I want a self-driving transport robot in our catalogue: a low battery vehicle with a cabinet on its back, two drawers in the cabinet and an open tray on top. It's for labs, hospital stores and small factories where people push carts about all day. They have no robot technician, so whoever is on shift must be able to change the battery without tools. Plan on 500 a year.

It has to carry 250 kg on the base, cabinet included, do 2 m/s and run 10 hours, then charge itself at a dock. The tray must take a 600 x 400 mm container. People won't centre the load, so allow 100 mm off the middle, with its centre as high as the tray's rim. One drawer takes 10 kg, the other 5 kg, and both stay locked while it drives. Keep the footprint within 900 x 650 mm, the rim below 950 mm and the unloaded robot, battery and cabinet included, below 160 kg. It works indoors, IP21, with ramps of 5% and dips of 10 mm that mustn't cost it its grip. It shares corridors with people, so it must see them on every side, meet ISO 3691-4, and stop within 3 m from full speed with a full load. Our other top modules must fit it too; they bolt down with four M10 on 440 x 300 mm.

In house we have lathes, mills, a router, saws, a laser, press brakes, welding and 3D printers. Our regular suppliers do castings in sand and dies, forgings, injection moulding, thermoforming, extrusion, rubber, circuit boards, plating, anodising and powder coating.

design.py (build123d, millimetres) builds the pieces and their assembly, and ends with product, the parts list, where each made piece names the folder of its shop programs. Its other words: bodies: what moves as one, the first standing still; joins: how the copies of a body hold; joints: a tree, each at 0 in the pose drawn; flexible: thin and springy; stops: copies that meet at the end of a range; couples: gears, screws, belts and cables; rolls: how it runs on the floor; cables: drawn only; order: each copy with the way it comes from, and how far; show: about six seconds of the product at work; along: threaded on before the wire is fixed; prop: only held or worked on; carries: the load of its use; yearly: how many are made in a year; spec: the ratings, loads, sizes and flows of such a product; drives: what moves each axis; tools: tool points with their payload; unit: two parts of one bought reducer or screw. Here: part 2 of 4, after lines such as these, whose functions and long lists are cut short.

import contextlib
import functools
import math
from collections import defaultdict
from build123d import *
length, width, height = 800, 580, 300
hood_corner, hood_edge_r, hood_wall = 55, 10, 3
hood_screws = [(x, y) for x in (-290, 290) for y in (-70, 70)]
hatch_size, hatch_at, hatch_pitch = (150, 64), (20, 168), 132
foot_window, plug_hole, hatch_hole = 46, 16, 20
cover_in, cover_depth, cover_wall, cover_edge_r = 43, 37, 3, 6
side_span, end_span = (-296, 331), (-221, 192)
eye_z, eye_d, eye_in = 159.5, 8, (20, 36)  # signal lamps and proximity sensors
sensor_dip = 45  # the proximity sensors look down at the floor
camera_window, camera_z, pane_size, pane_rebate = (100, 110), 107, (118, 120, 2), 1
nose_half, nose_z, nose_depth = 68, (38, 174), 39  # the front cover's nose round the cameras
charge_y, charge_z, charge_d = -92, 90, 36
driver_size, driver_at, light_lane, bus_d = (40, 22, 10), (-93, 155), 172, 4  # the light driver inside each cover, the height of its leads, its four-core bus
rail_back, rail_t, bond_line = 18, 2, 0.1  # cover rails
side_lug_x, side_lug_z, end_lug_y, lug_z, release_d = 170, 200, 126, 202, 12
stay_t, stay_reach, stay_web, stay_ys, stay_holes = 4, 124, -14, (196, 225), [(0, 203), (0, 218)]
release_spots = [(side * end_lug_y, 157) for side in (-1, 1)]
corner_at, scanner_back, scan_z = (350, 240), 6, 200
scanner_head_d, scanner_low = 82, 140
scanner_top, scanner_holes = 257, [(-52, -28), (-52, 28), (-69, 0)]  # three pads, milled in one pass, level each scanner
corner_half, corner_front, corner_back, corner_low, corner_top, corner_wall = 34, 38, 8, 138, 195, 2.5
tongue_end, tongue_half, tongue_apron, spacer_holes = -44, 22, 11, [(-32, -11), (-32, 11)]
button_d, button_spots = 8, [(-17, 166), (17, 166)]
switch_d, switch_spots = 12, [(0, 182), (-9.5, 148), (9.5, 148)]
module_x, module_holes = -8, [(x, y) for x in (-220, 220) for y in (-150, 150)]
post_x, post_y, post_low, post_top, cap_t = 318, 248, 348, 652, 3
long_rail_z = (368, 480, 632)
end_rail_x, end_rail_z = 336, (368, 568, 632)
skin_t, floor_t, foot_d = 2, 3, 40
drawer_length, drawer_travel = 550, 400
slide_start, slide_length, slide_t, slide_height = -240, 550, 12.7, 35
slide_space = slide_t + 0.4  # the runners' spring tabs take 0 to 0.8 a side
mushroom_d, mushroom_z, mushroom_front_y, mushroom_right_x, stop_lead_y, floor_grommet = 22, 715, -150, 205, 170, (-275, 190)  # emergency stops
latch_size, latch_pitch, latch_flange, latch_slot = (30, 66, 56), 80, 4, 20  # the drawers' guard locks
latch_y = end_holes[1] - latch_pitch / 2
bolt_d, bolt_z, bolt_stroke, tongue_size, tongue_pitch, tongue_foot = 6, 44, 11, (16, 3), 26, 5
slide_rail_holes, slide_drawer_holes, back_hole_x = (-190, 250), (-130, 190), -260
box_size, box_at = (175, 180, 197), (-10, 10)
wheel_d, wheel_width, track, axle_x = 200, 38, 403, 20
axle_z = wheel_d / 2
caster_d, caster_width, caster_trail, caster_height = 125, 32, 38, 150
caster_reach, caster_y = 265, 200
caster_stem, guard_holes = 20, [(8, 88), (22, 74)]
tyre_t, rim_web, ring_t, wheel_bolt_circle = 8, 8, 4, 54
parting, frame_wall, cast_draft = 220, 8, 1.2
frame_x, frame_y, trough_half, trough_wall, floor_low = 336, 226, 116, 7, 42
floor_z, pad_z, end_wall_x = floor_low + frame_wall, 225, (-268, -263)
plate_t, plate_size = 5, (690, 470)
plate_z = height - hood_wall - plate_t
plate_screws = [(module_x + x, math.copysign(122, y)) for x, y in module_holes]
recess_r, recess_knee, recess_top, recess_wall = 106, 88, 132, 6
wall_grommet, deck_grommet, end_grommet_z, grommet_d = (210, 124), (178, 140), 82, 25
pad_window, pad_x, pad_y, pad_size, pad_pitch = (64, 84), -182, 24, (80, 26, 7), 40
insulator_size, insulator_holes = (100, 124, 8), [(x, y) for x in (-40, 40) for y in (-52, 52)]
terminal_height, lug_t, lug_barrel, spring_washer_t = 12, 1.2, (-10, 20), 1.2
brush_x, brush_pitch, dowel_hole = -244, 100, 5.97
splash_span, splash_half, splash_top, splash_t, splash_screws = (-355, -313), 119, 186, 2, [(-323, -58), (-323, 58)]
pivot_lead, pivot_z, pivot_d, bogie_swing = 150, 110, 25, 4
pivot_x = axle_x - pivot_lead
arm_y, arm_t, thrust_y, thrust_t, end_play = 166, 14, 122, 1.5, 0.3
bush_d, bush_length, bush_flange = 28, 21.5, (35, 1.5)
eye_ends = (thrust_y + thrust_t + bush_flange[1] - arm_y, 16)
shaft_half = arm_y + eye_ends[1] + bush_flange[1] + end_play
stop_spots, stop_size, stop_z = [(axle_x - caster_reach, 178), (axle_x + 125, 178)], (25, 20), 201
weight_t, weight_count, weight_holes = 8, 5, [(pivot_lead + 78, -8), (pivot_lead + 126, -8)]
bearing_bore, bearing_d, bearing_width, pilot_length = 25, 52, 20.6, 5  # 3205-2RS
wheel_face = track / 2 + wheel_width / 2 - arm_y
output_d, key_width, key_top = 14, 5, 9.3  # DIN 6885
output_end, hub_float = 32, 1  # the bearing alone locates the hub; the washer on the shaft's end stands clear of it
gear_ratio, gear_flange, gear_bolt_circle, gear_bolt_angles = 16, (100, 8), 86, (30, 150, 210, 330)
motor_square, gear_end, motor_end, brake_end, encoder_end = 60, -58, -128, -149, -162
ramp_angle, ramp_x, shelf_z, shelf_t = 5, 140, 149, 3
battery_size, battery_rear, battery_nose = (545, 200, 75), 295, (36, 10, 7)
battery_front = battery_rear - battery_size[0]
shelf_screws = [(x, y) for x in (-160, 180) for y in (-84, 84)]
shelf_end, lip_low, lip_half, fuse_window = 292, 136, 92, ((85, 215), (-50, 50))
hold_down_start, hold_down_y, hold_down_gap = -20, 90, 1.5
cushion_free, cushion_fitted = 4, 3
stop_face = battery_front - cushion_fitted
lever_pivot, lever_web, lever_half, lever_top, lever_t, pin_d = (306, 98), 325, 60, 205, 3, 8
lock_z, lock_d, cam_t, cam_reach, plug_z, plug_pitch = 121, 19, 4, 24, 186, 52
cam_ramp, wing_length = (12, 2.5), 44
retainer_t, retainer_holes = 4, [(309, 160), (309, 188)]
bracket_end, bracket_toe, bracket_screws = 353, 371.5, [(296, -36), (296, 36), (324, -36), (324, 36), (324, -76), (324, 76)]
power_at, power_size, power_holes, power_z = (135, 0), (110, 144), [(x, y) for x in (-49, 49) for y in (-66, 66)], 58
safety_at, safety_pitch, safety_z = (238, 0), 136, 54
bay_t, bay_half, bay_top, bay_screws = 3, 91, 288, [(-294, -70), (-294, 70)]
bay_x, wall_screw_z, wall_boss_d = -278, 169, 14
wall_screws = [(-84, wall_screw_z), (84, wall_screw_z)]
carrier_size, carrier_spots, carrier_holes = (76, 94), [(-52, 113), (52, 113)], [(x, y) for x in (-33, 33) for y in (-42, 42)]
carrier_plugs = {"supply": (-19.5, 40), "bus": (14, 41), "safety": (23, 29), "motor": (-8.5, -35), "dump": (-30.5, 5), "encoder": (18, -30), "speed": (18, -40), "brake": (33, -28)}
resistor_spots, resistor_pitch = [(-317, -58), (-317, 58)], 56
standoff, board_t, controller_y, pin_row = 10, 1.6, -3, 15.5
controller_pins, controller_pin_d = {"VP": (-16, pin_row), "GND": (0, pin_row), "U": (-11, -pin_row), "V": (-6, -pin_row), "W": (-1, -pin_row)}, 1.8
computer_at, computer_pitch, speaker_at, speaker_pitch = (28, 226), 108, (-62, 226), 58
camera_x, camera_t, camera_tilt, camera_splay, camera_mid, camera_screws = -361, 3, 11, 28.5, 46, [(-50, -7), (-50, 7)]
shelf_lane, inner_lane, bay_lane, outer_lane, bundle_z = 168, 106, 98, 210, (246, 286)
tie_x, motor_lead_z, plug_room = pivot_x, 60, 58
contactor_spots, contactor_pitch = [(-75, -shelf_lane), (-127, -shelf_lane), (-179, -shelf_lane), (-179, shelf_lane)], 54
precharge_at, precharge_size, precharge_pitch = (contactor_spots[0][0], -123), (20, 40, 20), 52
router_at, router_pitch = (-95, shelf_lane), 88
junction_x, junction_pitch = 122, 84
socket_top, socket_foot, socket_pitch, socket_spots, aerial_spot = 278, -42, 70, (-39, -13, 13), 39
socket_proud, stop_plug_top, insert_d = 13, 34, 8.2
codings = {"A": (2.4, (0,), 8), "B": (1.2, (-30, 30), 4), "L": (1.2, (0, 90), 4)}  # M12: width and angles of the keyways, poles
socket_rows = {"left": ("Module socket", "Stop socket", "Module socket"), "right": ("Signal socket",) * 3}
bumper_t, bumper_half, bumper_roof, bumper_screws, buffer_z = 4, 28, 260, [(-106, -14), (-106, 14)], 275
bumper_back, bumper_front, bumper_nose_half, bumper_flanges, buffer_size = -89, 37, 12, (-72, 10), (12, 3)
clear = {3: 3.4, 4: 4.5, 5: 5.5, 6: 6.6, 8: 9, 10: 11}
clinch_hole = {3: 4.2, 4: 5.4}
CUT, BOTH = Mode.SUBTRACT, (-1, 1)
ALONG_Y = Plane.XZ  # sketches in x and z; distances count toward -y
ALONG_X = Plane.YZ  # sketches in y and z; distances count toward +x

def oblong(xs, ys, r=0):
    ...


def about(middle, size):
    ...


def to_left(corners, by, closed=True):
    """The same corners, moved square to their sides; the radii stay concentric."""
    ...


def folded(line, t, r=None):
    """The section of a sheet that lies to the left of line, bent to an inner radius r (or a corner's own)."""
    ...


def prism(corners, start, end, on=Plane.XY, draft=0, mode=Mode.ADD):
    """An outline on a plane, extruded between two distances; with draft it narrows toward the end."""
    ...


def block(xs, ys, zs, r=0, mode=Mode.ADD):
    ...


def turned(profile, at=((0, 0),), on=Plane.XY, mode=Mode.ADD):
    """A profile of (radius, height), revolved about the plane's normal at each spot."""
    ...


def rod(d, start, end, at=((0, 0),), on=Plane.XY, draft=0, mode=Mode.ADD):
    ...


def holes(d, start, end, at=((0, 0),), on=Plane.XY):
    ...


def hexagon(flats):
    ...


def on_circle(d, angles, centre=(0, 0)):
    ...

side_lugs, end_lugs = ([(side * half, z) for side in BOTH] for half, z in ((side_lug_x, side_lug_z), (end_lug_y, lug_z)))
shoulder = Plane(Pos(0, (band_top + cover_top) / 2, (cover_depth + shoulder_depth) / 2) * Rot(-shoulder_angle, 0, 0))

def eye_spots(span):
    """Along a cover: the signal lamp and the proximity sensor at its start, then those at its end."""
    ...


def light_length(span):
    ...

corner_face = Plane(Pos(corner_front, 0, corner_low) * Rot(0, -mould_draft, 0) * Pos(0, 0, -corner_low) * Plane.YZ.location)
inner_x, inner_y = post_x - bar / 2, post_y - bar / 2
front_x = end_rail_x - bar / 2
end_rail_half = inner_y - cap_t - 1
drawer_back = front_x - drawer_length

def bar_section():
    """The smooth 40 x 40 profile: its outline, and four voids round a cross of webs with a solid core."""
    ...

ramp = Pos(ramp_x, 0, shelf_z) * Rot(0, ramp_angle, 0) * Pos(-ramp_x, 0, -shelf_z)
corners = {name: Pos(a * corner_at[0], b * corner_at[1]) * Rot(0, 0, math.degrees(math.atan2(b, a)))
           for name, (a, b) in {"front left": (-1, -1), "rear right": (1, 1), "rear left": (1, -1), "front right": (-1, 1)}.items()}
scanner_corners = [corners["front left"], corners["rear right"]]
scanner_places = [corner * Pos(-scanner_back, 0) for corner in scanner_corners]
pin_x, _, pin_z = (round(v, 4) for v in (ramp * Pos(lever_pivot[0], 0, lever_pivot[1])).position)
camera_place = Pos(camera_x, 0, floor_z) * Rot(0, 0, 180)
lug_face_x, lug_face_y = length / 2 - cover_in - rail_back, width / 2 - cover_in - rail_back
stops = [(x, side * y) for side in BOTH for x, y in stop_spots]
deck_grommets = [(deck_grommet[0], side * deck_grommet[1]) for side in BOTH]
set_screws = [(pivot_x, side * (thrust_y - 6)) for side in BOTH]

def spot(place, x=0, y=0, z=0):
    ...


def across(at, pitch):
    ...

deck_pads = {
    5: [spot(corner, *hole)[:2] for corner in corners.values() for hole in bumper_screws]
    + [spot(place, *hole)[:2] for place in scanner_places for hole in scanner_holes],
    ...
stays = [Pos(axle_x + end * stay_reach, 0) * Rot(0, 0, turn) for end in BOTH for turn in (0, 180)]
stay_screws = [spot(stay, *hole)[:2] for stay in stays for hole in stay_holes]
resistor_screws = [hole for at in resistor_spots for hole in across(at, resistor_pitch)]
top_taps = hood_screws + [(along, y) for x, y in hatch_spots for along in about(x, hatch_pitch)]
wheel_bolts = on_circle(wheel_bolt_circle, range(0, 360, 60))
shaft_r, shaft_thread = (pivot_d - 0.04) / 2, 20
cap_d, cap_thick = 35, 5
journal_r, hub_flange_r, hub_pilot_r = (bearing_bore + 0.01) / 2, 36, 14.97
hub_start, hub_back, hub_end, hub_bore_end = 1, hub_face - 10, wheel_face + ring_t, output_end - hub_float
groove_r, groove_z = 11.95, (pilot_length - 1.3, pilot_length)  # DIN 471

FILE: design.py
def make_wheel_ring():
    with BuildPart() as ring:
        rod(2 * hub_flange_r + 2, 0, ring_t)
        holes(30.5, 0, ring_t)
        holes(clear[6], 0, ring_t, wheel_bolts)
    return ring.part


fork_half, guard_nose = caster_width / 2 + 7, caster_trail - caster_d / 2 - 5


def make_foot_guard():
    with BuildPart() as guard:
        nose, y = guard_nose, fork_half + 2
        prism(folded([(30, y), (nose, y, 4), (nose, -y, 4), (30, -y)], 2), 40, 96)
        prism([(nose - 1, 40), (nose + 12, 40, 6), (30, 66, 4), (30, 80, 4), (13, 96, 4), (0, 96, 4), (nose + 12, 76, 6), (nose - 1, 76)], -y, y, ALONG_Y, mode=Mode.INTERSECT)
        holes(clear[4], -y, y, guard_holes, ALONG_Y)
    return guard.part


# ---------------------------------------------------------------- battery bay

ear_y = lever_half + 0.5 + lever_t
clip_t, pin_half = 0.9, ear_y + 4


def make_battery_shelf():
    with BuildPart() as shelf:
        y, front, z = battery_size[1] / 2 + 1 + shelf_t, stop_face - shelf_t, shelf_z
        prism(folded([(-y, z + 16), (-y, z), (y, z), (y, z + 16)], shelf_t), front + 8, shelf_end - 12, ALONG_X)
        top = z + battery_size[2] + hold_down_gap + 2 * shelf_t  # rails over the pack's edges hold it down
        prism(folded([(-hold_down_y, top), (-y, top), (-y, z), (y, z), (y, top), (hold_down_y, top)], shelf_t), hold_down_start, shelf_end - 12, ALONG_X)
        prism(folded([(front, z + 33), (front, z), (0, z)], shelf_t), -70, 70, ALONG_Y)  # the pack's front stop
        prism(folded([(0, z), (shelf_end - shelf_t, z), (shelf_end - shelf_t, lip_low)], shelf_t), -lip_half, lip_half, ALONG_Y)  # the lock's catch; the runners ride in over its bend
        block(*fuse_window, (z, z + shelf_t), 10, CUT)  # with the pack out, a hand reaches the fuses
        holes(clear[5], z, z + shelf_t, shelf_screws)
    return shelf.part


def make_battery_lever():
    with BuildPart() as lever:
        tip = lever_pivot[0] - 9
        prism(folded([(tip, -lever_half), (lever_web, -lever_half), (lever_web, lever_half), (tip, lever_half)], lever_t), lever_pivot[1] - 11, lever_top)
        holes(pin_d, -lever_half, lever_half, [lever_pivot], ALONG_Y)
        holes(clinch_hole[4], -lever_half, lever_half, retainer_holes, ALONG_Y)
        holes(lock_d, lever_web - lever_t, lever_web, [(0, lock_z)], ALONG_X)
        holes(clear[4], lever_web - lever_t, lever_web, [(y, plug_z) for y in about(0, plug_pitch)], ALONG_X)
        prism(oblong((-20, 20), (144, 164), 8), lever_web - lever_t, lever_web, ALONG_X, mode=CUT)  # finger grip
    return lever.part


def make_retaining_lever():
    with BuildPart() as lever:
        prism([(battery_rear, 153, 3), (318, 153, 3), (318, 196, 3), (302, 196, 3), (battery_rear, 171, 5)], 0, retainer_t)
        holes(clear[4], 0, retainer_t, retainer_holes)
    return lever.part


def make_lever_bracket():
    with BuildPart() as bracket:
        z, rest = floor_z, pin_z - (lever_web - lever_pivot[0])
        block((pin_x - 16, bracket_end - 8), (-50, 50), (z, z + lever_t))
        root, tip = pin_x + 14, bracket_end - 8
        flank = [(root, charge_y + 5), (frame_x + 1, charge_y + 5, 2), (frame_x + 1, charge_y - 17), (tip, charge_y - 17)]
        prism(flank + [(c[0], -c[1], *c[2:]) for c in flank[::-1]], z, z + lever_t)
        for side in BOTH:  # toes stand behind the rear cover's skirt
            block((root, bracket_toe), (side * 30, side * 50), (z, z + lever_t), 4)
        prism(folded([(-ear_y, pin_z + 11), (-ear_y, z), (ear_y, z), (ear_y, pin_z + 11)], lever_t), pin_x - 16, pin_x + 11, ALONG_X)
        for top, ys in ((rest, (-26, 26)), *((charge_z + 18, about(side * charge_y, 34)) for side in BOTH)):  # the lever's rest, and the sockets' tabs
            prism(folded([(bracket_end - 12, z), (bracket_end, z), (bracket_end, top)], lever_t), *ys, ALONG_Y)
        holes(pin_d, -ear_y, ear_y, [(pin_x, pin_z)], ALONG_Y)
        holes(20, bracket_end - lever_t, bracket_end, [(charge_y, charge_z)], ALONG_X)
        holes(12.2, bracket_end - lever_t, bracket_end, [(-charge_y, charge_z)], ALONG_X)
        holes(clear[5], z, z + lever_t, bracket_screws)
    return bracket.part


pin_r, clip_groove = (pin_d - 0.08) / 2, (ear_y + 0.4, ear_y + 0.4 + clip_t + 0.05)


def make_lever_pin():
    with BuildPart() as pin:
        rod(2 * pin_r, -pin_half, pin_half)
        chamfer(pin.edges().filter_by(GeomType.CIRCLE), 0.5)
        for side in BOTH:  # DIN 6799
            turned(oblong((3.5, pin_d), [side * z for z in clip_groove]), mode=CUT)
    return pin.part


def make_pad_insulator():
    with BuildPart() as insulator:
        block(about(0, insulator_size[0]), about(0, insulator_size[1]), (0, insulator_size[2]), 8)
        holes(clear[5], 0, insulator_size[2], insulator_holes)
        holes(clear[10], 0, insulator_size[2], pad_screws + pad_terminals)  # the terminals' sleeves pass free, so that only metal is clamped
    return insulator.part


pad_screws = [(x, side * pad_y) for side in BOTH for x in about(0, pad_pitch)]
pad_terminals = across((0, 0), 2 * pad_y)
pad_holes = [(x, 0) for x in (0, *about(0, pad_pitch))]


def make_charging_pad():
    with BuildPart() as pad:
        block(about(0, pad_size[0]), about(0, pad_size[1]), (0, pad_size[2]), 5)
        chamfer(pad.edges().group_by(Axis.Z)[-1], 2)
        holes(5, 0, pad_size[2], pad_holes)
    return pad.part


# ---------------------------------------------------------------- boards and their brackets

bay = Plane((bay_x, 0, 0), x_dir=(0, -1, 0), z_dir=(-1, 0, 0))  # the controller plate's face
carrier_screws = [(a + x, b + y) for a, b in carrier_spots for x, y in carrier_holes]
computer_screws = [(x, y) for x in about(computer_at[0], 80) for y in about(computer_at[1], computer_pitch)]
speaker_screws = across(speaker_at, speaker_pitch)
camera_lean, camera_root, camera_holes = Rot(0, -camera_tilt, 0), 17, across((0, 0), 45)
camera_seats = [camera_lean * Pos(0, side * camera_root, camera_mid) * Rot(0, 0, -side * camera_splay) * Pos(0, side * 15) * ALONG_X.location for side in BOTH]


def make_controller_plate():
    with BuildPart() as plate:
        prism(folded([(bay_x - 24, floor_z), (bay_x + bay_t, floor_z), (bay_x + bay_t, bay_top)], bay_t, 4), -bay_half, bay_half, ALONG_Y)
        holes(clear[5], floor_z, floor_z + bay_t, bay_screws)
        holes(clinch_hole[3], -bay_t, 0, carrier_screws, bay)
        holes(clinch_hole[4], -bay_t, 0, computer_screws + speaker_screws, bay)
        holes(clear[5], -bay_t, 0, wall_screws, bay)
        holes(grommet_d, -bay_t, 0, [(0, end_grommet_z)], bay)
    return plate.part


def make_camera_bracket():
    with BuildPart() as bracket:
        prism(folded([(camera_screws[0][0] - 8, 0), (0, 0), *on_circle(40, [90 + camera_tilt])], camera_t), -14, 14, ALONG_Y)
        x, y = on_circle(48, [90 - camera_splay], (0, camera_root))[0]
        prism(folded([(x, -y), (0, -camera_root), (0, camera_root), (x, y)], camera_t), *about(camera_mid, 62), Plane(camera_lean))
        holes(clear[4], 0, camera_t, camera_screws)
        for seat in camera_seats:
            holes(clear[3], -camera_t - 1, 1, camera_holes, Plane(seat))
    return bracket.part


def make_socket_bracket():
    with BuildPart() as bracket:
        up, under = socket_foot + 16, socket_top - 2
        prism(folded([(socket_foot - 8, pad_z), (up, pad_z), (up, under), (16, under)], 2), -54, 54, ALONG_X)
        holes(clear[4], pad_z, pad_z + 2, [(x, socket_foot) for x in about(0, socket_pitch)])
        holes(12.2, under, socket_top, [(x, 0) for x in socket_spots])
        holes(6.5, under, socket_top, [(aerial_spot, 0)])
    return bracket.part


def make_power_board():
    with BuildPart() as board:
        block(about(0, power_size[0]), about(0, power_size[1]), (0, board_t))
        holes(3.2, 0, board_t, power_holes)
    return board.part


def make_carrier_board():
    with BuildPart() as board:
        block(about(0, carrier_size[0]), about(0, carrier_size[1]), (0, board_t))
        holes(3.2, 0, board_t, carrier_holes)
        holes(controller_pin_d, 0, board_t, [(x, controller_y + y) for x, y in controller_pins.values()])
        holes(3, 0, board_t, [(x, carrier_plugs["motor"][1] - 3.2) for x in about(carrier_plugs["motor"][0], 16)])  # the motor plug's pegs
    return board.part


# ---------------------------------------------------------------- bought: the drive unit, along its axle from the gearbox's face

motor_plan = oblong(about(0, motor_square), about(0, motor_square), 8)
power_outlet, brake_outlet, encoder_outlet = motor_end + 20, motor_end - 9, encoder_end + 7


def make_gearbox_case():
    with BuildPart() as case:
        flange_r, flange_t = gear_flange[0] / 2, gear_flange[1]
        turned([(0, pilot_length), (bearing_d / 2 - 0.5, pilot_length), (bearing_d / 2 - 0.01, pilot_length - 0.5), (bearing_d / 2 - 0.01, 0),
                (flange_r, 0), (flange_r, -flange_t), (35, -flange_t), (35, -44), (0, -44)])
        prism(motor_plan, gear_end, -44)
        turned([(0, pilot_length), (22, pilot_length), (22, -1), (20.05, -1), (20.05, -10), (29, -10), (29, -40), (12.05, -40),
                (12.05, gear_end + 3), (25, gear_end + 3), (25, gear_end), (0, gear_end)], mode=CUT)
        holes(clear[5], -flange_t, 0, on_circle(gear_bolt_circle, gear_bolt_angles))
    return case.part


def make_gearbox_output():
    """The planet carrier, with its keyed shaft."""
    with BuildPart() as carrier:
        r = output_d / 2 - 0.005
        turned([(0, output_end), (r - 1, output_end), (r, output_end - 1), (r, -1), (20, -1), (20, -10.2), (27, -10.2), (27, -16), (0, -16)])
        block((0, key_top - 0.3), about(0, key_width), (4, 28))
        holes(5, output_end - 12.5, output_end)
        planets = on_circle(37.5, (0, 120, 240))
        rod(6, -39, -16, planets)
        for stage in (-27, -38):
            rod(18.5, stage, stage + 10, planets)
    return carrier.part


def make_gearbox_sun():
    with BuildPart() as sun:
        turned([(0, -17), (9, -17), (9, -40), (12, -40), (12, gear_end + 4), (7, gear_end + 4), (7, -32), (0, -32)])
    return sun.part


def make_motor_stator():
    with BuildPart() as stator:
        prism(motor_plan, motor_end, gear_end)
        rod(50, gear_end, gear_end + 3)
        turned([(0, gear_end + 3), (7.05, gear_end + 3), (7.05, gear_end - 8), (16.5, gear_end - 8), (16.5, motor_end + 8), (5.05, motor_end + 8), (5.05, motor_end), (0, motor_end)], mode=CUT)
        rod(13, -34, -29, [(0, power_outlet)], ALONG_X)
    return stator.part


def make_motor_rotor():
    with BuildPart() as rotor:
        turned([(0, -32), (7, -32), (7, gear_end - 8.2), (16, gear_end - 8.2), (16, motor_end + 8.2), (5, motor_end + 8.2), (5, encoder_end + 4), (0, encoder_end + 4)])
    return rotor.part


def make_brake():
    with BuildPart() as brake:
        turned([(28, motor_end), (28, brake_end), (6, brake_end), (6, motor_end - 5), (23, motor_end - 5), (23, motor_end)])
        rod(7, -33, -26, [(0, brake_outlet)], ALONG_X)
    return brake.part


def make_encoder():
    with BuildPart() as encoder:
        turned([(26, brake_end), (26, encoder_end, 2), (0, encoder_end), (0, encoder_end + 2), (20, encoder_end + 2), (20, brake_end)])
        rod(8, -33, -24, [(0, encoder_outlet)], ALONG_X)
    return encoder.part


def make_ring(bore, d, start, end):
    """Bearing rings, seals, washers and discs."""
    with BuildPart() as ring:
        turned(oblong((bore / 2, d / 2), (start, end)))
    return ring.part


def make_circlip():
    with BuildPart() as clip:
        turned(oblong((groove_r, 15.5), (pilot_length - 1.2, pilot_length)))
        block((-20, 0), (-1.5, 1.5), (0, pilot_length), mode=CUT)
    return clip.part


def make_pivot_bush():
    with BuildPart() as bush:
        r, (d, t) = (bush_d + 0.05) / 2, bush_flange
        turned([(pivot_d / 2, t), (d / 2, t), (d / 2, 0), (r, 0), (r, t - bush_length + 0.6), (r - 0.4, t - bush_length), (pivot_d / 2, t - bush_length)])
    return bush.part


def make_bogie_stop():
    with BuildPart() as stop:
        rod(stop_size[0], 0, stop_size[1])
        rod(6, -10, 0)
    return stop.part


# ---------------------------------------------------------------- bought: casters, on the floor under their swivel

caster_axle = [(caster_trail, caster_d / 2)]


def make_caster_head():
    with BuildPart() as head:
        top = caster_height
        turned([(0, top + caster_stem), (5, top + caster_stem), (6, top + caster_stem - 1), (6, top - 6), (30, top - 6), (32, top - 8), (32, top - 11.8),
                (10, top - 11.8), (10, top - 17.2), (14, top - 17.2), (14, top - 20), (0, top - 20)])
        prism(hexagon(46), top - 6, top)
        prism(hexagon(6), top + caster_stem, top + caster_stem - 8, mode=CUT)
    return head.part


def make_caster_fork():
    with BuildPart() as fork:
        crown, (x, z) = caster_height - 12, caster_axle[0]
        rod(64, crown - 5, crown)
        leg = [(-21, crown - 4), (-8, 84, 20), (x - 3, z - 17, 10), (x + 17, z - 4, 10), (21, crown - 4)]
        for side in BOTH:
            prism(leg, side * (fork_half - 4), side * fork_half, ALONG_Y)
            prism([(x + a, z + b) for a, b in hexagon(13)], side * fork_half, side * (fork_half + 5), ALONG_Y)
        rod(12, -fork_half, fork_half, caster_axle, ALONG_Y)
        holes(20.1, crown - 5, crown)
        holes(4, -fork_half, fork_half, guard_holes, ALONG_Y)
    return fork.part


def make_caster_wheel():
    with BuildPart() as wheel:
        half = [(6.05, fork_half - 4.2), (16, fork_half - 4.2), (18, 8), (44, 8), (47, caster_width / 2), (caster_d / 2, caster_width / 2, 9)]
        turned(half + [(c[0], -c[1], *c[2:]) for c in half[::-1]], caster_axle, ALONG_Y)
    return wheel.part


# ---------------------------------------------------------------- bought: supply, controls and sensors


def make_battery():
    with BuildPart() as pack:
        low = shelf_z + shelf_t
        prism(oblong(about(0, battery_size[1]), (low + 3.5, low + battery_size[2]), 4), battery_front, battery_rear, ALONG_X)
        for side in BOTH:  # runners
            block((battery_front + 10, battery_rear - 12), about(side * 65, 20), (low, low + 4))
        neck, y, top = battery_front + battery_nose[0], battery_size[1] / 2, low + battery_size[2]
        for (a, b), (taper_a, taper_b), on in (((-y, y), [battery_nose[1]] * 2, Plane.XY), ((low, top), (battery_nose[2] + 3.5, battery_nose[2]), ALONG_Y)):
            for edge, taper in ((a, taper_a), (b, -taper_b)):  # the nose tapers all round, and finds the shelf
                prism([(battery_front, edge + taper), (neck, edge), (battery_front, edge)], -height, height, on, mode=CUT)
        block((battery_rear - 9, battery_rear), (-25, 25), about(plug_z, 20), mode=CUT)  # socket
        prism([(battery_rear, low + 50), (battery_rear - 25, low + 50), (battery_rear - 25, low + 71), (battery_rear - 5, low + 71), (battery_rear - 5, low + 66), (battery_rear, low + 66)], -45, 45, ALONG_Y, mode=CUT)  # grip
    return pack.part


def make_battery_cushion():
    with BuildPart() as cushion:
        block((stop_face, stop_face + cushion_free), (-50, 50), (shelf_z + 15, shelf_z + 30))
    return cushion.part


def make_battery_plug():
    with BuildPart() as plug:
        back = lever_web - lever_t
        prism(oblong((-36, 36), about(plug_z, 26), 3), battery_rear + 1, back, ALONG_X)
        prism(oblong((-24, 24), about(plug_z, 15), 3), battery_rear + 1, battery_rear - 9, ALONG_X, draft=8)
        holes(4, back - 10, back, [(y, plug_z) for y in about(0, plug_pitch)], ALONG_X)
    return plug.part


cam_face = shelf_end - shelf_t - lever_web - 0.1


def make_lock_barrel():
    with BuildPart() as barrel:
        turned([(4.05, 2), (11.5, 2), (11.5, 0), (lock_d / 2, 0), (lock_d / 2, -26), (4.05, -26)])
        prism([(-1, -1), (8.5, -1), (8.5, 8.5, 8.5), (-1, 8.5)], 0.3, 2, mode=CUT)
    return barrel.part


def make_lock_knob():
    with BuildPart() as knob:
        turned([(0, 4), (10, 4), (10, 2.1), (4, 2.1), (4, -26.1), (6, -26.1), (6, cam_face), (0, cam_face)])
        block((-2.5, 2.5), about(0, wing_length), (2.1, 10), 2)
        block((-3, 3), (-3, 3), (cam_face - cam_t, cam_face))
        holes(4, cam_face - cam_t, cam_face + 5)
        block((5, 8), (-1, 1), (0.5, 2.1))  # runs in the barrel's quarter groove
    return knob.part


def make_lock_cam():
    with BuildPart() as cam:
        block(about(0, lock_d), (-lock_d / 2, cam_reach), (-cam_t, 0), 5)
        edge, (run, rise) = lock_d / 2, cam_ramp  # the ramp draws the lever home against the cushion
        prism([(edge - run, 0), (edge, -rise), (edge, 0)], -7, -cam_reach, ALONG_Y, mode=CUT)
        block((-3, 3), (-3, 3), (-cam_t, 0), mode=CUT)
    return cam.part


pilot_terminal = (6.5, 0)


def make_charging_socket():
    with BuildPart() as socket:
        turned([(0, 36), (charge_d / 2, 36, 3), (charge_d / 2, 0), (10, 0), (10, -14), (0, -14)])
        rod(4, -16, -14, [pilot_terminal])
    return socket.part


def make_cover_socket():
    with BuildPart() as socket:
        add(make_panel_part(12, 17, 4, 14))
        block((-4, 4), (-2, 4), (1, 4), 1, CUT)
    return socket.part


def make_cover_plug():
    with BuildPart() as plug:
        turned([(0, 4), (8.5, 4), (8.5, 18, 2), (0, 18)])
        block((-3.9, 3.9), (-1.9, 3.9), (1.2, 4), 1)
    return plug.part


def keyways(code, low, top, play=0):
    wide, angles, _ = codings[code]
    for angle in angles:
        prism(oblong((insert_d / 2 - 1 + play, insert_d / 2 + 1), about(0, wide - 2 * play)), low, top, Plane(Rot(0, 0, angle)), mode=Mode.ADD if play else CUT)


def make_coded_socket(code):  # M12 to IEC 61076-2-101 (A, B) and -111 (L)
    with BuildPart() as socket:
        poles = codings[code][2]
        add(make_panel_part(12, 17, socket_proud, 14))
        turned(oblong((insert_d / 2, 6), (4, socket_proud)), mode=CUT)
        keyways(code, 4, socket_proud)
        holes(1, 5, socket_proud, on_circle(5, [360 * (k + 0.5) / poles for k in range(poles)]))
    return socket.part


def make_coded_plug(code):
    with BuildPart() as plug:
        r = insert_d / 2 + 0.1
        turned([(0, 0.5), (r, 0.5), (r, -8), (6, -8), (6, 0), (7.25, 0), (7.25, 22), (4, stop_plug_top), (0, stop_plug_top)])
        keyways(code, -8, 0.5, play=0.1)
    return plug.part


def make_ring_lug():
    with BuildPart() as lug:
        x, top = lug_barrel
        block((x - 3.5, 5.5), (-5.5, 5.5), (0, lug_t), 4)
        rod(6.5, 0, top, [(x, 0)])
        holes(5.3, 0, lug_t)
    return lug.part


def make_emergency_stop():
    with BuildPart() as button:
        r = mushroom_d / 2
        turned([(0, 26), (15, 24, 4), (15, 16), (8, 14), (8, 8), (14.5, 8, 1), (14.5, 0), (r, 0), (r, -14), (r - 1, -15), (r - 1, -32), (0, -32)])
    return button.part


def make_proximity_sensor():
    with BuildPart() as sensor:
        add(make_panel_part(eye_d, 9.5, 5.5, 12))
        window = Plane(Pos(0, -2, 3.5) * Rot(sensor_dip, 0, 0))
        split(bisect_by=window, keep=Keep.BOTTOM)
        holes(3.5, -0.4, 0, on=window)
    return sensor.part


def make_scanner():
    with BuildPart() as scanner:
        r = scanner_head_d / 2
        turned([(0, scanner_low), (r, scanner_low, 11), (r, scanner_low + 16, 2), (30, scanner_low + 18), (37, scan_z + 12), (r - 2, scan_z + 14), (r - 2, pad_z), (0, pad_z)])
        nose = r * math.sqrt(2)
        prism([(-77, -53, 5), (nose - 53, -53, 12), (nose, 0, r), (nose - 53, 53, 12), (-77, 53, 5)], pad_z, scanner_top)
        rod(14, -85, -77, [(side * 38, pad_z + 16) for side in BOTH], ALONG_X)  # supply and safety outputs; Ethernet
        holes(clear[5], pad_z, scanner_top, scanner_holes)
        holes(10, scanner_top - 7, scanner_top, scanner_holes)
    return scanner.part


def make_camera():
    with BuildPart() as camera:
        block((-12.5, 12.5), (-45, 45), (0, 25), 10)
        holes(9, 24, 25, [(0, y) for y in (-32, -17, 6, 33)])
        holes(3, 0, 5, camera_holes)
    return camera.part


def cased(size, pitch, ear_width, screws_x=(0,)):
    """A unit's case on a flange 3 thick, which is screwed down beyond its two y ends."""
    block(about(0, size[0]), about(0, size[1]), (0, size[2]), 4)
    block(about(0, ear_width), about(0, pitch + 11), (0, 3), 4)
    holes(clear[4], 0, 3, [hole for x in screws_x for hole in across((x, 0), pitch)])


def make_computer():
    with BuildPart() as computer:
        cased((120, 96, 30), computer_pitch, 96, about(0, 80))
        for x in range(-52, 53, 8):  # cooling fins
            block(about(x, 2), (-44, 14), (30, 40))
        for x in computer_ports:
            block(about(x, 10), about(port_y, 12), (30, 33), 1)
    return computer.part


computer_ports, port_y, router_ports = range(-49, 50, 14), 32, (-22.5, -7.5, 7.5, 22.5)


def make_speaker():
    with BuildPart() as speaker:
        cased((44, 44, 22), speaker_pitch, 14)
        turned([(0, 22), (19, 22), (7, 16), (0, 18)], mode=CUT)
    return speaker.part


def make_safety_controller():
    with BuildPart() as controller:
        cased((62, 122, 34), safety_pitch, 24)
        for x in (-22, 22):  # plug-in terminal strips
            for y in (-42, 0, 42):
                block(about(x, 10), about(y, 30), (34, 40), 1)
    return controller.part


def make_router():
    with BuildPart() as router:
        cased((84, 74, 26), router_pitch, 16)
        turned([(0, -37), (4, -37), (4, -48), (5, -50), (4, -106, 2), (0, -106)], [(-34, 19), (34, 19)], ALONG_Y)  # aerials
        for x in router_ports:
            block(about(x, 12), (35, 39), (11, 23))
        for x in (-45, 45):
            block(about(x, 6), (-30, 30), (6, 20), 1)
    return router.part


def make_braking_resistor():
    with BuildPart() as resistor:
        cased((22, 46, 14), resistor_pitch, 16)
    return resistor.part


def make_precharge_unit():
    with BuildPart() as case:
        cased(precharge_size, precharge_pitch, 14)
        rod(6, precharge_size[2], precharge_size[2] + 4, across((0, 0), 20))  # terminals
    return case.part

def make_light_driver():
    with BuildPart() as driver:
        long, wide, high = driver_size
        block(about(0, long), about(0, wide), (0, high - 3), 3)
        block(about(0, long - 2), about(0, wide - 4), (high - 3, high), 1)  # two rows of keyed sockets
    return driver.part


def make_junction_box():
    with BuildPart() as box:
        cased((40, 70, 40), junction_pitch, 16)
        block((-23, 23), (-31, 31), (6, 36), 1)  # plug-in terminal strips
    return box.part


def make_contactor():
    with BuildPart() as contactor:
        turned([(0, 0), (20, 0), (20, 40, 3), (0, 40)])
        block((-8, 8), about(0, contactor_pitch + 11), (0, 3), 6)
        holes(clear[4], 0, 3, across((0, 0), contactor_pitch))
        rod(9, 40, 50, [(-10, 0), (10, 0)])  # main terminals
        block((-1, 1), (-14, 14), (40, 52))
        block((8, 18), (10, 21), (14, 26), 1)  # coil and mirror contact
    return contactor.part


def make_motor_controller():
    with BuildPart() as module:
        block((-23, 23), (-18, 18), (0, 9), 2)
        for x in range(-20, 21, 5):
            block(about(x, 1.5), (-17, 17), (9, 14))
    return module.part


def make_panel_part(d, bezel, proud, depth, recess=0):
    """Buttons, switches, lamps and sockets: a bezel on the panel's face, and a barrel behind it."""
    with BuildPart() as part:
        turned([(0, proud), (bezel / 2 - 0.5, proud), (bezel / 2, proud - 0.5), (bezel / 2, 0), (d / 2, 0), (d / 2, 0.5 - depth), (d / 2 - 0.5, -depth), (0, -depth)])
        if recess:
            holes(0.7 * d, proud - recess, proud)
    return part.part


def make_rotary_switch(wing):
    """With a wing that stands out, or a key slot if wing is negative."""
    with BuildPart() as switch:
        add(make_panel_part(switch_d, 15, 2, 20))
        block((-1, 1), (-5, 5), (2, 2 + wing), mode=Mode.ADD if wing > 0 else CUT)
    return switch.part


def make_release_button():
    with BuildPart() as button:
        tip = -cover_depth - rail_back - 27
        turned([(0, 3), (4, 3), (4, 1.5), (7, 1.5), (7, 0), (release_d / 2, 0), (release_d / 2, -cover_depth - rail_back), (3, -cover_depth - rail_back), (3, tip + 1), (2, tip), (0, tip)])
    return button.part


def make_light_strip(span):
    with BuildPart() as lights:
        block(about(0, light_length(span) - 10), (-5, 5), (0, 2))
    return lights.part


def make_grommet():
    with BuildPart() as grommet:
        r = grommet_d / 2 + 0.15
        turned([(r - 1.5, 2, 1), (r + 3, 2, 1), (r + 3, 0), (r, 0), (r, -8), (r + 0.6, -8), (r - 0.5, -11), (r - 1.5, -11)])
    return grommet.part


def make_plug_collar():  # closes a hatch's hole round a plug
    with BuildPart() as collar:
        r = hatch_hole / 2 + 0.15
        turned([(7, 0), (7.5, 1), (r + 1.5, 1), (r + 1.5, 0), (r, 0), (r, -4), (r - 1, -5), (7, -5)])
    return collar.part


def make_blanking_plug(hole):
    with BuildPart() as plug:
        r = hole / 2 + 0.15
        turned([(0, 1), (r + 1.5, 1), (r + 1.5, 0), (r, 0), (r, -7), (r - 1, -8), (r - 2.5, -8), (r - 2.5, -1), (0, -1)])
    return plug.part


def make_tie_mount():
    with BuildPart() as mount:
        z = motor_lead_z - floor_z
        block(about(0, 13), about(0, 13), (0, 2), 1)
        block((-4, 4), (-3, 3), (2, z - 3.5))
        turned(oblong((3.1, 4.2), (-1.25, 1.25)), [(0, z)], ALONG_X)
    return mount.part


def make_edge_clip():  # its tie holds the harness beside the controller plate
    with BuildPart() as clip:
        loop, middle = oblong(about(inner_lane, 6), bundle_z, 2.5), about(sum(bundle_z) / 2 + 16, 10)
        prism(to_left(loop, -1.2), -2.3, 2.3, ALONG_X)
        block(about(0, bay_t + 4), (bay_half - 9, inner_lane - 3.5), middle, 1)
        prism(loop, -3, 3, ALONG_X, mode=CUT)
        block(about(0, bay_t - 0.06), (0, bay_half), middle, mode=CUT)
    return clip.part


def make_brush():
    with BuildPart() as brush:
        block((-7, 7), about(0, brush_pitch + 14), (0, 5), 2)
        block((-2, 2), about(0, brush_pitch - 14), (5, 17))
        holes(clear[4], 0, 5, across((0, 0), brush_pitch))
    return brush.part


def make_buffer():
    with BuildPart() as buffer:
        rod(buffer_size[0], 0, -buffer_size[1], draft=18)
    return buffer.part


spacer_length = bumper_roof - corner_top


def make_spacer():
    with BuildPart() as spacer:
        prism(hexagon(8), 0, spacer_length)
        holes(4, 0, 12)
        holes(4, spacer_length - 12, spacer_length)
    return spacer.part


# ---------------------------------------------------------------- bought: cabinet fittings and fasteners


def make_slide_track():
    with BuildPart() as channel:
        h, end = slide_height / 2, slide_start + slide_length
        half = [(h, 0), (h, 10), (h - 5, 10), (h - 5, 8.5), (h - 1.5, 8.5), (h - 1.5, 4.9), (h - 5, 4.9), (h - 5, 1.5)]
        prism(half + [(-y, z) for y, z in half[::-1]], slide_start, end, ALONG_X)
        for x in (slide_start, slide_start + 15 + drawer_travel):  # stops
            block((x, x + 5), (6.5, 11.5), (1.5, 4.5))
        holes(clear[5], 0, 1.5, [(x, 0) for x in slide_rail_holes])
    return channel.part


def make_slide_runner():
    with BuildPart() as runner:
        h = slide_height / 2
        half = [(h - 1.6, 5), (h - 1.6, 8.4), (h - 5.5, 8.4), (h - 5.5, slide_t)]
        prism(half + [(-y, z) for y, z in half[::-1]], slide_start + 5, slide_start + slide_length, ALONG_X)
        block((slide_start + 5, slide_start + 15), (7, 11), (2, 5))
        for x in slide_drawer_holes:  # spring tabs
            block(about(x, 30), (-8, 8), (slide_t, slide_space), 2)
        holes(11, 5, slide_t, [(x, 0) for x in slide_rail_holes])
        holes(4, 5, slide_space, [(x, 0) for x in slide_drawer_holes])
    return runner.part


# A drawer's lock: z runs from the back panel to the drawer's back, y along the bolt
latch_gap = drawer_back + front_x - skin_t
tongue_holes = across((0, latch_slot), tongue_pitch)
bolt_line = Plane(Pos(0, latch_slot, bolt_z) * ALONG_Y.location)


def make_latch_case():
    with BuildPart() as case:
        wide, long, high = latch_size
        block(about(0, wide), about(0, long), (0, high), 3)
        block(about(0, wide), about(0, latch_pitch + 13), (0, latch_flange), 4)
        holes(clear[5], 0, latch_flange, across((0, 0), latch_pitch))
        slot = oblong(about(0, tongue_size[0] + 4), about(latch_slot, tongue_size[1] + 3))
        prism(slot, bolt_z - 14, high, mode=CUT)
        prism(to_left(slot, -2), high, high - 2, draft=45, mode=CUT)
        holes(bolt_d + 0.1, -9, 8, on=bolt_line)
        holes(2 * bolt_d + 0.2, 8, 24 + bolt_stroke, on=bolt_line)
    return case.part


def make_latch_bolt():
    with BuildPart() as bolt:
        r = bolt_d / 2
        turned([(0, -7), (r - 1.5, -7), (r, -5), (r, 8), (bolt_d, 8), (bolt_d, 24), (0, 24)], on=bolt_line)
    return bolt.part


def make_latch_tongue():
    with BuildPart() as tongue:
        wide, thick = tongue_size
        block(about(0, wide), about(latch_slot, tongue_pitch + 14), (latch_gap - tongue_foot, latch_gap), 3)
        prism([(-wide / 2, -11, 5), (wide / 2, -11, 5), (wide / 2, latch_gap - bolt_z), (-wide / 2, latch_gap - bolt_z)], *about(0, thick), bolt_line)
        holes(bolt_d + 3, -thick, thick, on=bolt_line)
        holes(4, latch_gap - tongue_foot, latch_gap, tongue_holes)
    return tongue.part


def make_end_cap():
    with BuildPart() as cap:
        rim, voids = bar_section()
        prism(rim, 0, cap_t)
        for void in voids[::3]:
            prism(to_left(void, -0.04), 0, -5)
    return cap.part


def make_parts_box():
    with BuildPart() as box:
        block(about(0, box_size[0]), about(0, box_size[1]), (0, box_size[2]))
        fillet(box.edges(), 2)
    return box.part


def make_screw(kind, m, long):
    """ISO 4762 cap, ISO 7380 button, ISO 10642 countersunk and ISO 4026 set screws."""
    cap_r, button_r = {3: 2.75, 4: 3.5, 5: 4.25, 6: 5, 8: 6.5, 10: 8}[m], {6: 5.25, 8: 7}.get(m, 0.95 * m)
    head, key = {
        "Cap": ([(m / 2, 0), (cap_r, 0), (cap_r, 0.9 * m), (0.9 * cap_r, m), (0, m)], 0.8 * m),
        "Button": ([(m / 2, 0), (button_r, 0), (button_r, 0.08 * m), (0.8 * button_r, 0.36 * m), (0.45 * button_r, 0.55 * m), (0, 0.55 * m)], 0.62 * m),
        "Countersunk": ([(m / 2, -0.62 * m), (1.12 * m, 0), (0, 0)], 0.62 * m),
        "Set": ([(m / 2, 0), (0, 0)], 0.5 * m),
    }[kind]
    with BuildPart() as screw:
        tip = min(0.12 * m, 0.6)
        turned([(0, -long), (m / 2 - tip, -long), (m / 2, tip - long), *head])
        prism(hexagon(key), head[-1][1], head[-1][1] - 0.4 * m, mode=CUT)
    return screw.part


def make_nut(d, flats, thick):
    with BuildPart() as nut:
        prism(hexagon(flats), 0, thick)
        holes(d, 0, thick)
    return nut.part


def make_clinch_nut():
    with BuildPart() as nut:
        rod(7.9, 0, 2)
        rod(clinch_hole[4], -0.9, 0)
        holes(4, -0.9, 2)
    return nut.part


def make_e_clip():
    with BuildPart() as clip:
        turned(oblong((3.5, 7), (0, clip_t)))
        block((0, 8), (-2.9, 2.9), (0, clip_t), mode=CUT)
    return clip.part


def make_dowel():
    with BuildPart() as dowel:
        rod(6, 0, 20)
        chamfer(dowel.edges().filter_by(GeomType.CIRCLE), 0.6)
    return dowel.part


# ---------------------------------------------------------------- where each copy goes, in the order of assembly

UP, DOWN, FRONT, REAR = (0, 0, 1), (0, 0, -1), (-1, 0, 0), (1, 0, 0)
HERE, OVER = Location(), Rot(180, 0, 0)
sides = {"left": -1, "right": 1}
places, bodies, joins, order, screw_sizes = defaultdict(list), defaultdict(list, chassis=[]), [], [], {}
benches = [order]


def heading(place, x=0, y=0, z=1):
    return tuple(round(a - b, 4) + 0.0 for a, b in zip(spot(place, x, y, z), spot(place)))


def facing(at, way):
    return Plane(at, z_dir=way).location


def put(piece, spots, way=None, travel=120, body="chassis", join=None):
    """One step for each direction: copies of a piece come in from way, or else along their own z. Gives the first one's name."""
    steps, first = defaultdict(list), len(places[piece]) + 1
    for place in spots if isinstance(spots, list) else [spots]:
        places[piece].append(place)
        name = f"{piece}-{len(places[piece])}"
        bodies[body].append(name)
        steps[way or heading(place)].append(name)
        if join:
            joins.append([name, *join])
    benches[-1].extend({"put": names, "from": come, "travel": travel} for come, names in steps.items())
    return f"{piece}-{first}"


def unit(parts, place, way, travel):
    """The parts of one bought unit, each with its body, in one step."""
    names = [put(piece, place, way, travel, body) for piece, body in parts.items()]
    benches[-1][-len(names):] = [{"put": names, "from": way, "travel": travel}]
    return names


def screws(kind, m, long, spots, body="chassis"):
    """All screws, and the studs of casters and buffers, go in with thread locker."""
    name = f"{kind} screw M{m}x{long}"
    screw_sizes[name] = kind, m, long
    return put(name, spots, travel=long + 10, body=body)


def round_a_corner(*moves):
    """The last step reaches the start of its straight way in by these further moves, given from the inside outward."""
    step = benches[-1][-1]
    travel = step.pop("travel")
    step["path"] = [[travel * v for v in step.pop("from")], *moves]


def grid(spots, z, place=HERE):
    return [place * Pos(x, y, z) for x, y in spots]


@contextlib.contextmanager
def built_aside(name, way, travel):
    benches.append([])
    yield
    steps = benches.pop()
    benches[-1].extend([{"group": name, "steps": steps}, {"put": ["@" + name], "from": way, "travel": travel}])


# Frame and pivot shaft
put("Frame", HERE)
wall_inside = trough_half - trough_wall - (parting - wall_grommet[1]) * math.tan(math.radians(cast_draft))
put("Grommet", [facing((wall_grommet[0], side * wall_inside, wall_grommet[1]), (0, -side, 0)) for side in BOTH]
    + grid(deck_grommets, parting), travel=30, join=("Frame-1", "press"))
put("Bogie stop", [Pos(x, y, stop_z) * OVER for x, y in stops])
put("Dowel", [facing((lug_face_x - 13, side * end_lug_y, lug_z), REAR) for side in BOTH], join=("Frame-1", "press"))
axles = {name: Pos(axle_x, side * arm_y, axle_z) * Rot(-90 * side, 0, 0) for name, side in sides.items()}
motor_lanes = [spot(axle, 0, 0, outlet)[1] for axle in axles.values() for outlet in (power_outlet, brake_outlet, encoder_outlet)]
put("Tie mount", [Pos(tie_x, y, floor_z) for y in motor_lanes], travel=200, join=("Frame-1", "glue"))
put("Pivot shaft", facing((pivot_x, 0, pivot_z), (0, -1, 0)), travel=450)
screws("Set", 6, 10, [Pos(x, y, pivot_z - shaft_r - 10) * OVER for x, y in set_screws])


def caster(name, carrier, x, y):
    place, swivel = Pos(x, y), f"{name} fork"
    with built_aside(f"{name} caster", DOWN, 160):
        unit({"Caster head": carrier, "Caster fork": swivel, "Caster wheel": f"{name} caster wheel"}, place, DOWN, 160)
        put("Foot guard", place, FRONT, 70, swivel)
        screws("Button", 4, 6, [place * facing((a, side * (fork_half + 2), z), (0, side, 0)) for side in BOTH for a, z in guard_holes], swivel)


# Bogies
for name, side in sides.items():
    bogie, wheel, rotor, out, inward = f"{name} bogie", f"{name} wheel", f"{name} rotor", (0, side, 0), (0, -side, 0)
    axle, eye = axles[name], facing((pivot_x, side * arm_y, pivot_z), out)
    flat = Pos(pivot_x, side * arm_y, pivot_z) * Rot(90, 0, 0)
    put("Thrust washer", facing((pivot_x, side * thrust_y, pivot_z), out))
    with built_aside(bogie, out, 260):
        arm = put(f"{name.title()} arm", flat, body=bogie)
        put("Pivot bush", [eye * Pos(0, 0, eye_ends[0]) * OVER, eye * Pos(0, 0, eye_ends[1])], body=bogie, join=(arm, "press"))
        outer, inner = unit({"Bearing outer ring": bogie, "Bearing inner ring": wheel}, axle, inward, 80)
        joins.append([outer, arm, "press"])
        put("Shaft seal", axle, body=bogie, join=(arm, "press"))
        put("Wheel hub", axle, body=wheel, join=(inner, "press"))
        put("Circlip", axle, inward, body=wheel, join=(f"Wheel hub-{len(places['Wheel hub'])}", "snap"))
        unit({"Gearbox case": bogie, "Gearbox output": wheel, "Gearbox sun": rotor, "Motor stator": bogie, "Motor rotor": rotor,
              "Brake": bogie, "Brake disc": rotor, "Encoder": bogie, "Encoder disc": rotor}, axle, inward, 100)
        screws("Cap", 5, 20, grid(on_circle(gear_bolt_circle, gear_bolt_angles), gear_flange[1], axle * OVER), bogie)
        put("Hub washer", axle * Pos(0, 0, output_end), body=wheel)
        screws("Cap", 5, 10, [axle * Pos(0, 0, output_end + 2)], wheel)
        for k in range(weight_count):
            put("Traction plate", flat * Pos(0, 0, (side * (k + 0.5) - 0.5) * weight_t), inward, 180, bogie)
        screws("Cap", 8, 50, [facing((pivot_x + x, side * (arm_y - weight_count * weight_t), pivot_z + z), inward) for x, z in weight_holes], bogie)
        rim = axle * Pos(0, 0, wheel_face - wheel_width)
        with built_aside(wheel, out, 80):
            put("Tyre", rim, body=wheel, join=(put("Wheel rim", rim, body=wheel), "overmould"))
        put("Wheel ring", axle * Pos(0, 0, wheel_face), body=wheel)
        screws("Cap", 6, 20, grid(wheel_bolts, hub_end, axle), wheel)
        caster(f"front {name}", bogie, axle_x - caster_reach, side * caster_y)
    put("Pivot cap", facing((pivot_x, side * shaft_half, pivot_z), out))
    screws("Cap", 8, 20, [facing((pivot_x, side * (shaft_half + cap_thick), pivot_z), out)])
for stay in stays:
    put("Cover stay", stay, heading(stay, 0, 1, 0))
screws("Cap", 5, 12, [place * OVER for place in grid(stay_screws, parting - frame_wall - stay_t)])

# Charging pads and brush
over_pads = Pos(pad_x, 0, floor_low)
under_pads, terminal_top = over_pads * OVER, terminal_height - insulator_size[2]
with built_aside("charging pads", DOWN, 80):
    put("Pad insulator", under_pads)
    put("Charging pad", grid(pad_terminals, insulator_size[2], under_pads))
    put("Pad sleeve", grid(pad_screws, 0, under_pads), UP)
    put("Pad washer", grid(pad_screws, 0, over_pads))
    screws("Cap", 5, 16, grid(pad_screws, 2, over_pads))
    put("Contact sleeve", grid(pad_terminals, -insulator_size[2], over_pads))
    put("Ring lug", grid(pad_terminals, terminal_top, over_pads))
    put("Spring washer", grid(pad_terminals, terminal_top + lug_t, over_pads))
    screws("Cap", 5, 20, grid(pad_terminals, terminal_top + lug_t + spring_washer_t, over_pads))
screws("Cap", 5, 16, grid(insulator_holes, insulator_size[2], under_pads))
put("Brush", Pos(brush_x, 0, floor_low) * OVER)
screws("Cap", 4, 12, grid(across((0, 0), brush_pitch), 5, places["Brush"][0]))

# Rear bay and battery shelf
power_place = Pos(*power_at, power_z)
put("Power board", power_place, travel=260)
screws("Cap", 3, 8, grid(power_holes, board_t, power_place))
put("Safety controller", Pos(*safety_at, safety_z), travel=260)
screws("Cap", 4, 12, grid(across(safety_at, safety_pitch), safety_z + 3))
cover_port = Pos(bracket_end, -charge_y, charge_z) * ALONG_X.location
with built_aside("lever bracket", REAR, 120):
    put("Lever bracket", HERE)
    for piece, nut, seat in (("Charging socket", "Nut M20", Pos(0, 2 * charge_y) * cover_port), ("Cover socket", "Nut M12", cover_port)):
        put(piece, seat)
        put(nut, seat * Pos(0, 0, -lever_t) * OVER, travel=20)
screws("Button", 5, 10, grid(bracket_screws, floor_z + lever_t))
put("Battery shelf", ramp, UP, 180)
screws("Button", 5, 12, grid(shelf_screws, shelf_z + shelf_t, ramp))
put("Battery cushion", ramp, join=("Battery shelf-1", "glue"))

# Front bay
bay_back = bay.location * Pos(0, 0, -bay_t)
with built_aside("controller plate", FRONT, 120):
    put("Controller plate", HERE)
    put("Standoff", grid(carrier_screws, 0, bay_back), REAR, join=("Controller plate-1", "press"))
    put("Clinch nut M4", [place * OVER for place in grid(computer_screws + speaker_screws, 0, bay_back)], join=("Controller plate-1", "press"))
screws("Button", 5, 10, grid(bay_screws, floor_z + bay_t))
screws("Button", 5, 16, grid(wall_screws, 0, bay.location))
put("Grommet", bay.location * Pos(0, end_grommet_z), join=("Controller plate-1", "press"))
carriers = dict(zip(("right", "left"), grid(carrier_spots, standoff, bay_back)))
for name, carrier in carriers.items():
    with built_aside(f"{name} carrier", FRONT, 100):
        put("Motor controller", carrier * Pos(0, controller_y, board_t), join=(put("Carrier board", carrier), "solder"))
    screws("Cap", 3, 8, grid(carrier_holes, board_t, carrier))
put("Braking resistor", grid(resistor_spots, floor_z), FRONT)
screws("Button", 4, 10, grid(resistor_screws, floor_z + 3))
with built_aside("cameras", FRONT, 100):
    put("Camera bracket", camera_place)
    for seat in camera_seats:
        put("Camera", camera_place * seat, heading(camera_place * seat, 0, 1, 0))
        screws("Cap", 3, 6, grid(camera_holes, camera_t, camera_place * seat * OVER))
screws("Button", 4, 10, grid(camera_screws, camera_t, camera_place))
put("Computer", bay.location * Pos(*computer_at))
put("Speaker", bay.location * Pos(*speaker_at))
screws("Button", 4, 8, grid(computer_screws + speaker_screws, 3, bay.location))
put("Splash guard", HERE, DOWN, 160)
screws("Button", 4, 8, [place * OVER for place in grid(splash_screws, floor_low - splash_t)])
for side in BOTH:
    put("Edge clip", Pos(bay_x + bay_t / 2, 0) * Rot(0, 0, 90 - 90 * side), (0, side, 0), 30, join=("Controller plate-1", "clamp"))

# Side shelves
put("Contactor", [Pos(x, y, pad_z) * Rot(0, 0, 180 * (y < 0)) for x, y in contactor_spots])
precharge = Pos(*precharge_at, pad_z) * Rot(0, 0, -90)
put("Precharge unit", precharge)
put("Router", Pos(*router_at, pad_z))
put("Junction box", [Pos(junction_x, side * shelf_lane, pad_z) for side in BOTH])
screws("Cap", 4, 12, grid(deck_pads[4][:-4], pad_z + 3))
for name, side in sides.items():
    place = Pos(hatch_at[0], side * hatch_at[1]) * Rot(0, 0, 90 - 90 * side)
    with built_aside(f"{name} sockets", UP, 100):
        put("Socket bracket", place)
        for piece, x in zip((*socket_rows[name], "Aerial socket"), (*socket_spots, aerial_spot)):
            put(piece, place * Pos(x, 0, socket_top))
        for nut, xs in (("Nut M12", socket_spots), ("Aerial nut", [aerial_spot])):
            put(nut, [place * Pos(x, 0, socket_top - 2) * OVER for x in xs])
    screws("Button", 4, 10, [place * Pos(x, socket_foot, pad_z + 2) for x in about(0, socket_pitch)])

# Battery, lever and rear casters
put("Battery", ramp, heading(ramp, 1, 0, 0), 620, "battery")
put("Battery plug", ramp, heading(ramp, 1, 0, 0), body="lever")
lock = ramp * Pos(lever_web, 0, lock_z) * ALONG_X.location
with built_aside("battery lever", heading(ramp, 0, 0, -1), 10):
    put("Battery lever", ramp, body="lever")
    put("Clinch nut M4", [ramp * facing((x, side * (lever_half - lever_t), z), (0, -side, 0)) for side in BOTH for x, z in retainer_holes],
        travel=30, body="lever", join=("Battery lever-1", "press"))
    for side in BOTH:
        put("Retaining lever", ramp * Pos(0, side * (lever_half + retainer_t / 2) + retainer_t / 2) * Rot(90, 0, 0), (0, side, 0), body="lever")
        screws("Button", 4, 10, [ramp * facing((x, side * (lever_half + retainer_t), z), (0, side, 0)) for x, z in retainer_holes], "lever")
    unit({"Lock barrel": "lever", "Lock knob": "lock"}, lock, heading(lock), 60)
    put("Nut M19", lock * Pos(0, 0, -lever_t) * OVER, travel=50, body="lever")
    put("Lock cam", lock * Pos(0, 0, cam_face), heading(lock, 0, 0, -1), 30, "lock")
    put("Cam washer", lock * Pos(0, 0, cam_face - cam_t) * OVER, travel=30, body="lock")
    screws("Button", 4, 8, [lock * Pos(0, 0, cam_face - cam_t - 1.6) * OVER], "lock")
round_a_corner(heading(ramp, 16, 0, 0), heading(ramp, 0, 0, 14), (120, 0, 0))  # its cam dips under the shelf's lip
put("Lever pin", facing((pin_x, 0, pin_z), (0, 1, 0)), travel=180)
put("E-clip", [Plane((pin_x, side * clip_groove[0], pin_z), FRONT, (0, side, 0)).location for side in BOTH], REAR, 20, join=("Lever pin-1", "snap"))
screws("Cap", 4, 12, grid([(y, plug_z) for y in about(0, plug_pitch)], lever_web, ramp * ALONG_X.location), "lever")
put("Blanking plug", facing((pin_x, caster_y - recess_r - recess_wall + 1.5, pin_z), (0, -1, 0)), travel=12, join=("Frame-1", "press"))
round_a_corner((12, 0, 40), (120, 0, 0))
for name, side in sides.items():
    caster(f"rear {name}", "chassis", axle_x + caster_reach, side * caster_y)

# Corners
for place in scanner_places:
    put("Scanner", place, heading(place, 1, 0, 0))
    screws("Cap", 5, 35, grid(scanner_holes, scanner_top - 7, place))
panel = corners["rear left"] * corner_face.location
for name, corner in corners.items():
    with built_aside(f"{name} bumper", heading(corner, 1, 0, 0) if corner not in scanner_corners else UP, 160):
        put("Buffer", corner * facing((bumper_front, 0, buffer_z), FRONT), heading(corner, 1, 0, 0), join=(put("Bumper plate", corner), "glue"))
        if corner not in scanner_corners:
            put("Spacer", grid(spacer_holes, corner_top, corner), DOWN)
            screws("Button", 4, 10, grid(spacer_holes, bumper_roof + bumper_t, corner))
            put("Control panel" if name == "rear left" else "Corner cover", corner, DOWN)
            screws("Button", 4, 10, [place * OVER for place in grid(spacer_holes, corner_top - corner_wall, corner)])
        if name == "rear left":
            for piece, at in zip(("Resume button", "Power button", "Stop button", "Mode key", "Brake release"), button_spots + switch_spots):
                put(piece, panel * Pos(*at))
            put("Nut M8", [place * OVER for place in grid(button_spots, -corner_wall, panel)], travel=20)
            put("Nut M12", [place * OVER for place in grid(switch_spots, -corner_wall, panel)], travel=25)
    screws("Button", 5, 12, grid(bumper_screws, pad_z + bumper_t, corner))

# Top plate
put("Top plate", Pos(0, 0, plate_z))
screws("Countersunk", 6, 20, grid(plate_screws, plate_z + plate_t))

# Covers and hood
covers = {name: Rot(0, 0, turn) * Pos(0, cover_in - size / 2) * Rot(90, 0, 0)
          for name, turn, size in (("left", 0, width), ("right", 180, width), ("front", -90, length), ("rear", 90, length))}
put("Cover plug", cover_port, join=("Cover socket-1", "magnet"))
for name, place in covers.items():
    kind, span = ("Side", side_span) if name in sides else ("End", end_span)
    body, band = "rear cover" if name == "rear" else "chassis", place * shoulder.location * Pos(sum(span) / 2, 0, bond_line)
    with built_aside(f"{name} cover", heading(place), 120):
        cover = put(f"{name.title()} cover", place, body=body)
        bond = put(f"{kind} rail bond", place, UP, body=body, join=(cover, "glue"))
        put(f"{kind} cover rail", place, UP, body=body, join=(bond, "glue"))
        put(f"{kind} light strip", band, body=body, join=(cover, "glue"))
        put(f"{kind} diffuser", band, body=body, join=(cover, "glue"))
        put("Signal lamp", grid(eye_spots(span)[::2], cover_depth, place), body=body)
        put("Proximity sensor", grid(eye_spots(span)[1::2], cover_depth, place), body=body)
        put("Nut M8", [seat * OVER for seat in grid(eye_spots(span), cover_depth - cover_wall, place)], travel=40, body=body)
        put("Light driver", place * Pos(*driver_at, cover_depth - cover_wall - bond_line) * OVER, travel=60, body=body, join=(cover, "glue"))
        if name == "front":
            put("Camera pane", place * Pos(0, 0, nose_depth - pane_rebate + bond_line), join=(cover, "glue"))
        if name == "rear":
            put("Release button", grid(release_spots, cover_depth, place), body=body)
            put("Nut M12", [seat * OVER for seat in grid(release_spots, cover_depth - cover_wall, place)], body=body)
    if name != "rear":
        m, lugs = (5, side_lugs) if name in sides else (6, end_lugs)
        screws("Button", m, 12, grid(lugs, rail_t - rail_back, place))
put("Hood", HERE)
screws("Button", 4, 8, grid(hood_screws, height))
put("Hatch", [bracket * Pos(0, 0, height - hood_wall) for bracket in places["Socket bracket"]])
screws("Button", 4, 8, grid(top_taps[len(hood_screws):], height))
for k, (piece, used) in enumerate((("Stop plug", socket_spots[1]), ("Latch plug", socket_spots[0]))):
    hatch, hold = places["Hatch"][k], (f"Hatch-{k + 1}", "press")
    put("Hatch cap", [hatch * Pos(x, 0, hood_wall) for x in (*socket_spots, aerial_spot) if x != used], join=hold)
    collar = put("Plug collar", hatch * Pos(used, 0, hood_wall), join=hold)
    put(piece, places["Socket bracket"][k] * Pos(used, 0, socket_top + socket_proud), join=(collar, "press"))

# Cabinet
cabinet, CROSS = Pos(module_x, 0), Rot(0, 0, 90)
slide_seats = {(side, z): cabinet * Pos(0, side * inner_y, z) * Rot(90 * side, 0, 0) for side in BOTH for z in long_rail_z[1:]}
latches = {name: cabinet * Plane((skin_t - front_x, latch_y, z), DOWN, REAR).location for name, z in zip(("lower", "upper"), end_rail_z[1:])}


def end_rail(name, place, body="chassis", piece="End rail"):
    with built_aside(name, heading(place), 60):
        rail = put(piece, place, body=body)
        put("End cap", [place * Pos(side * end_rail_half, 0) * Rot(0, 90 * side, 0) for side in BOTH], body=body, join=(rail, "press"))


put("Cabinet foot", grid(module_holes, plate_z + plate_t, cabinet))
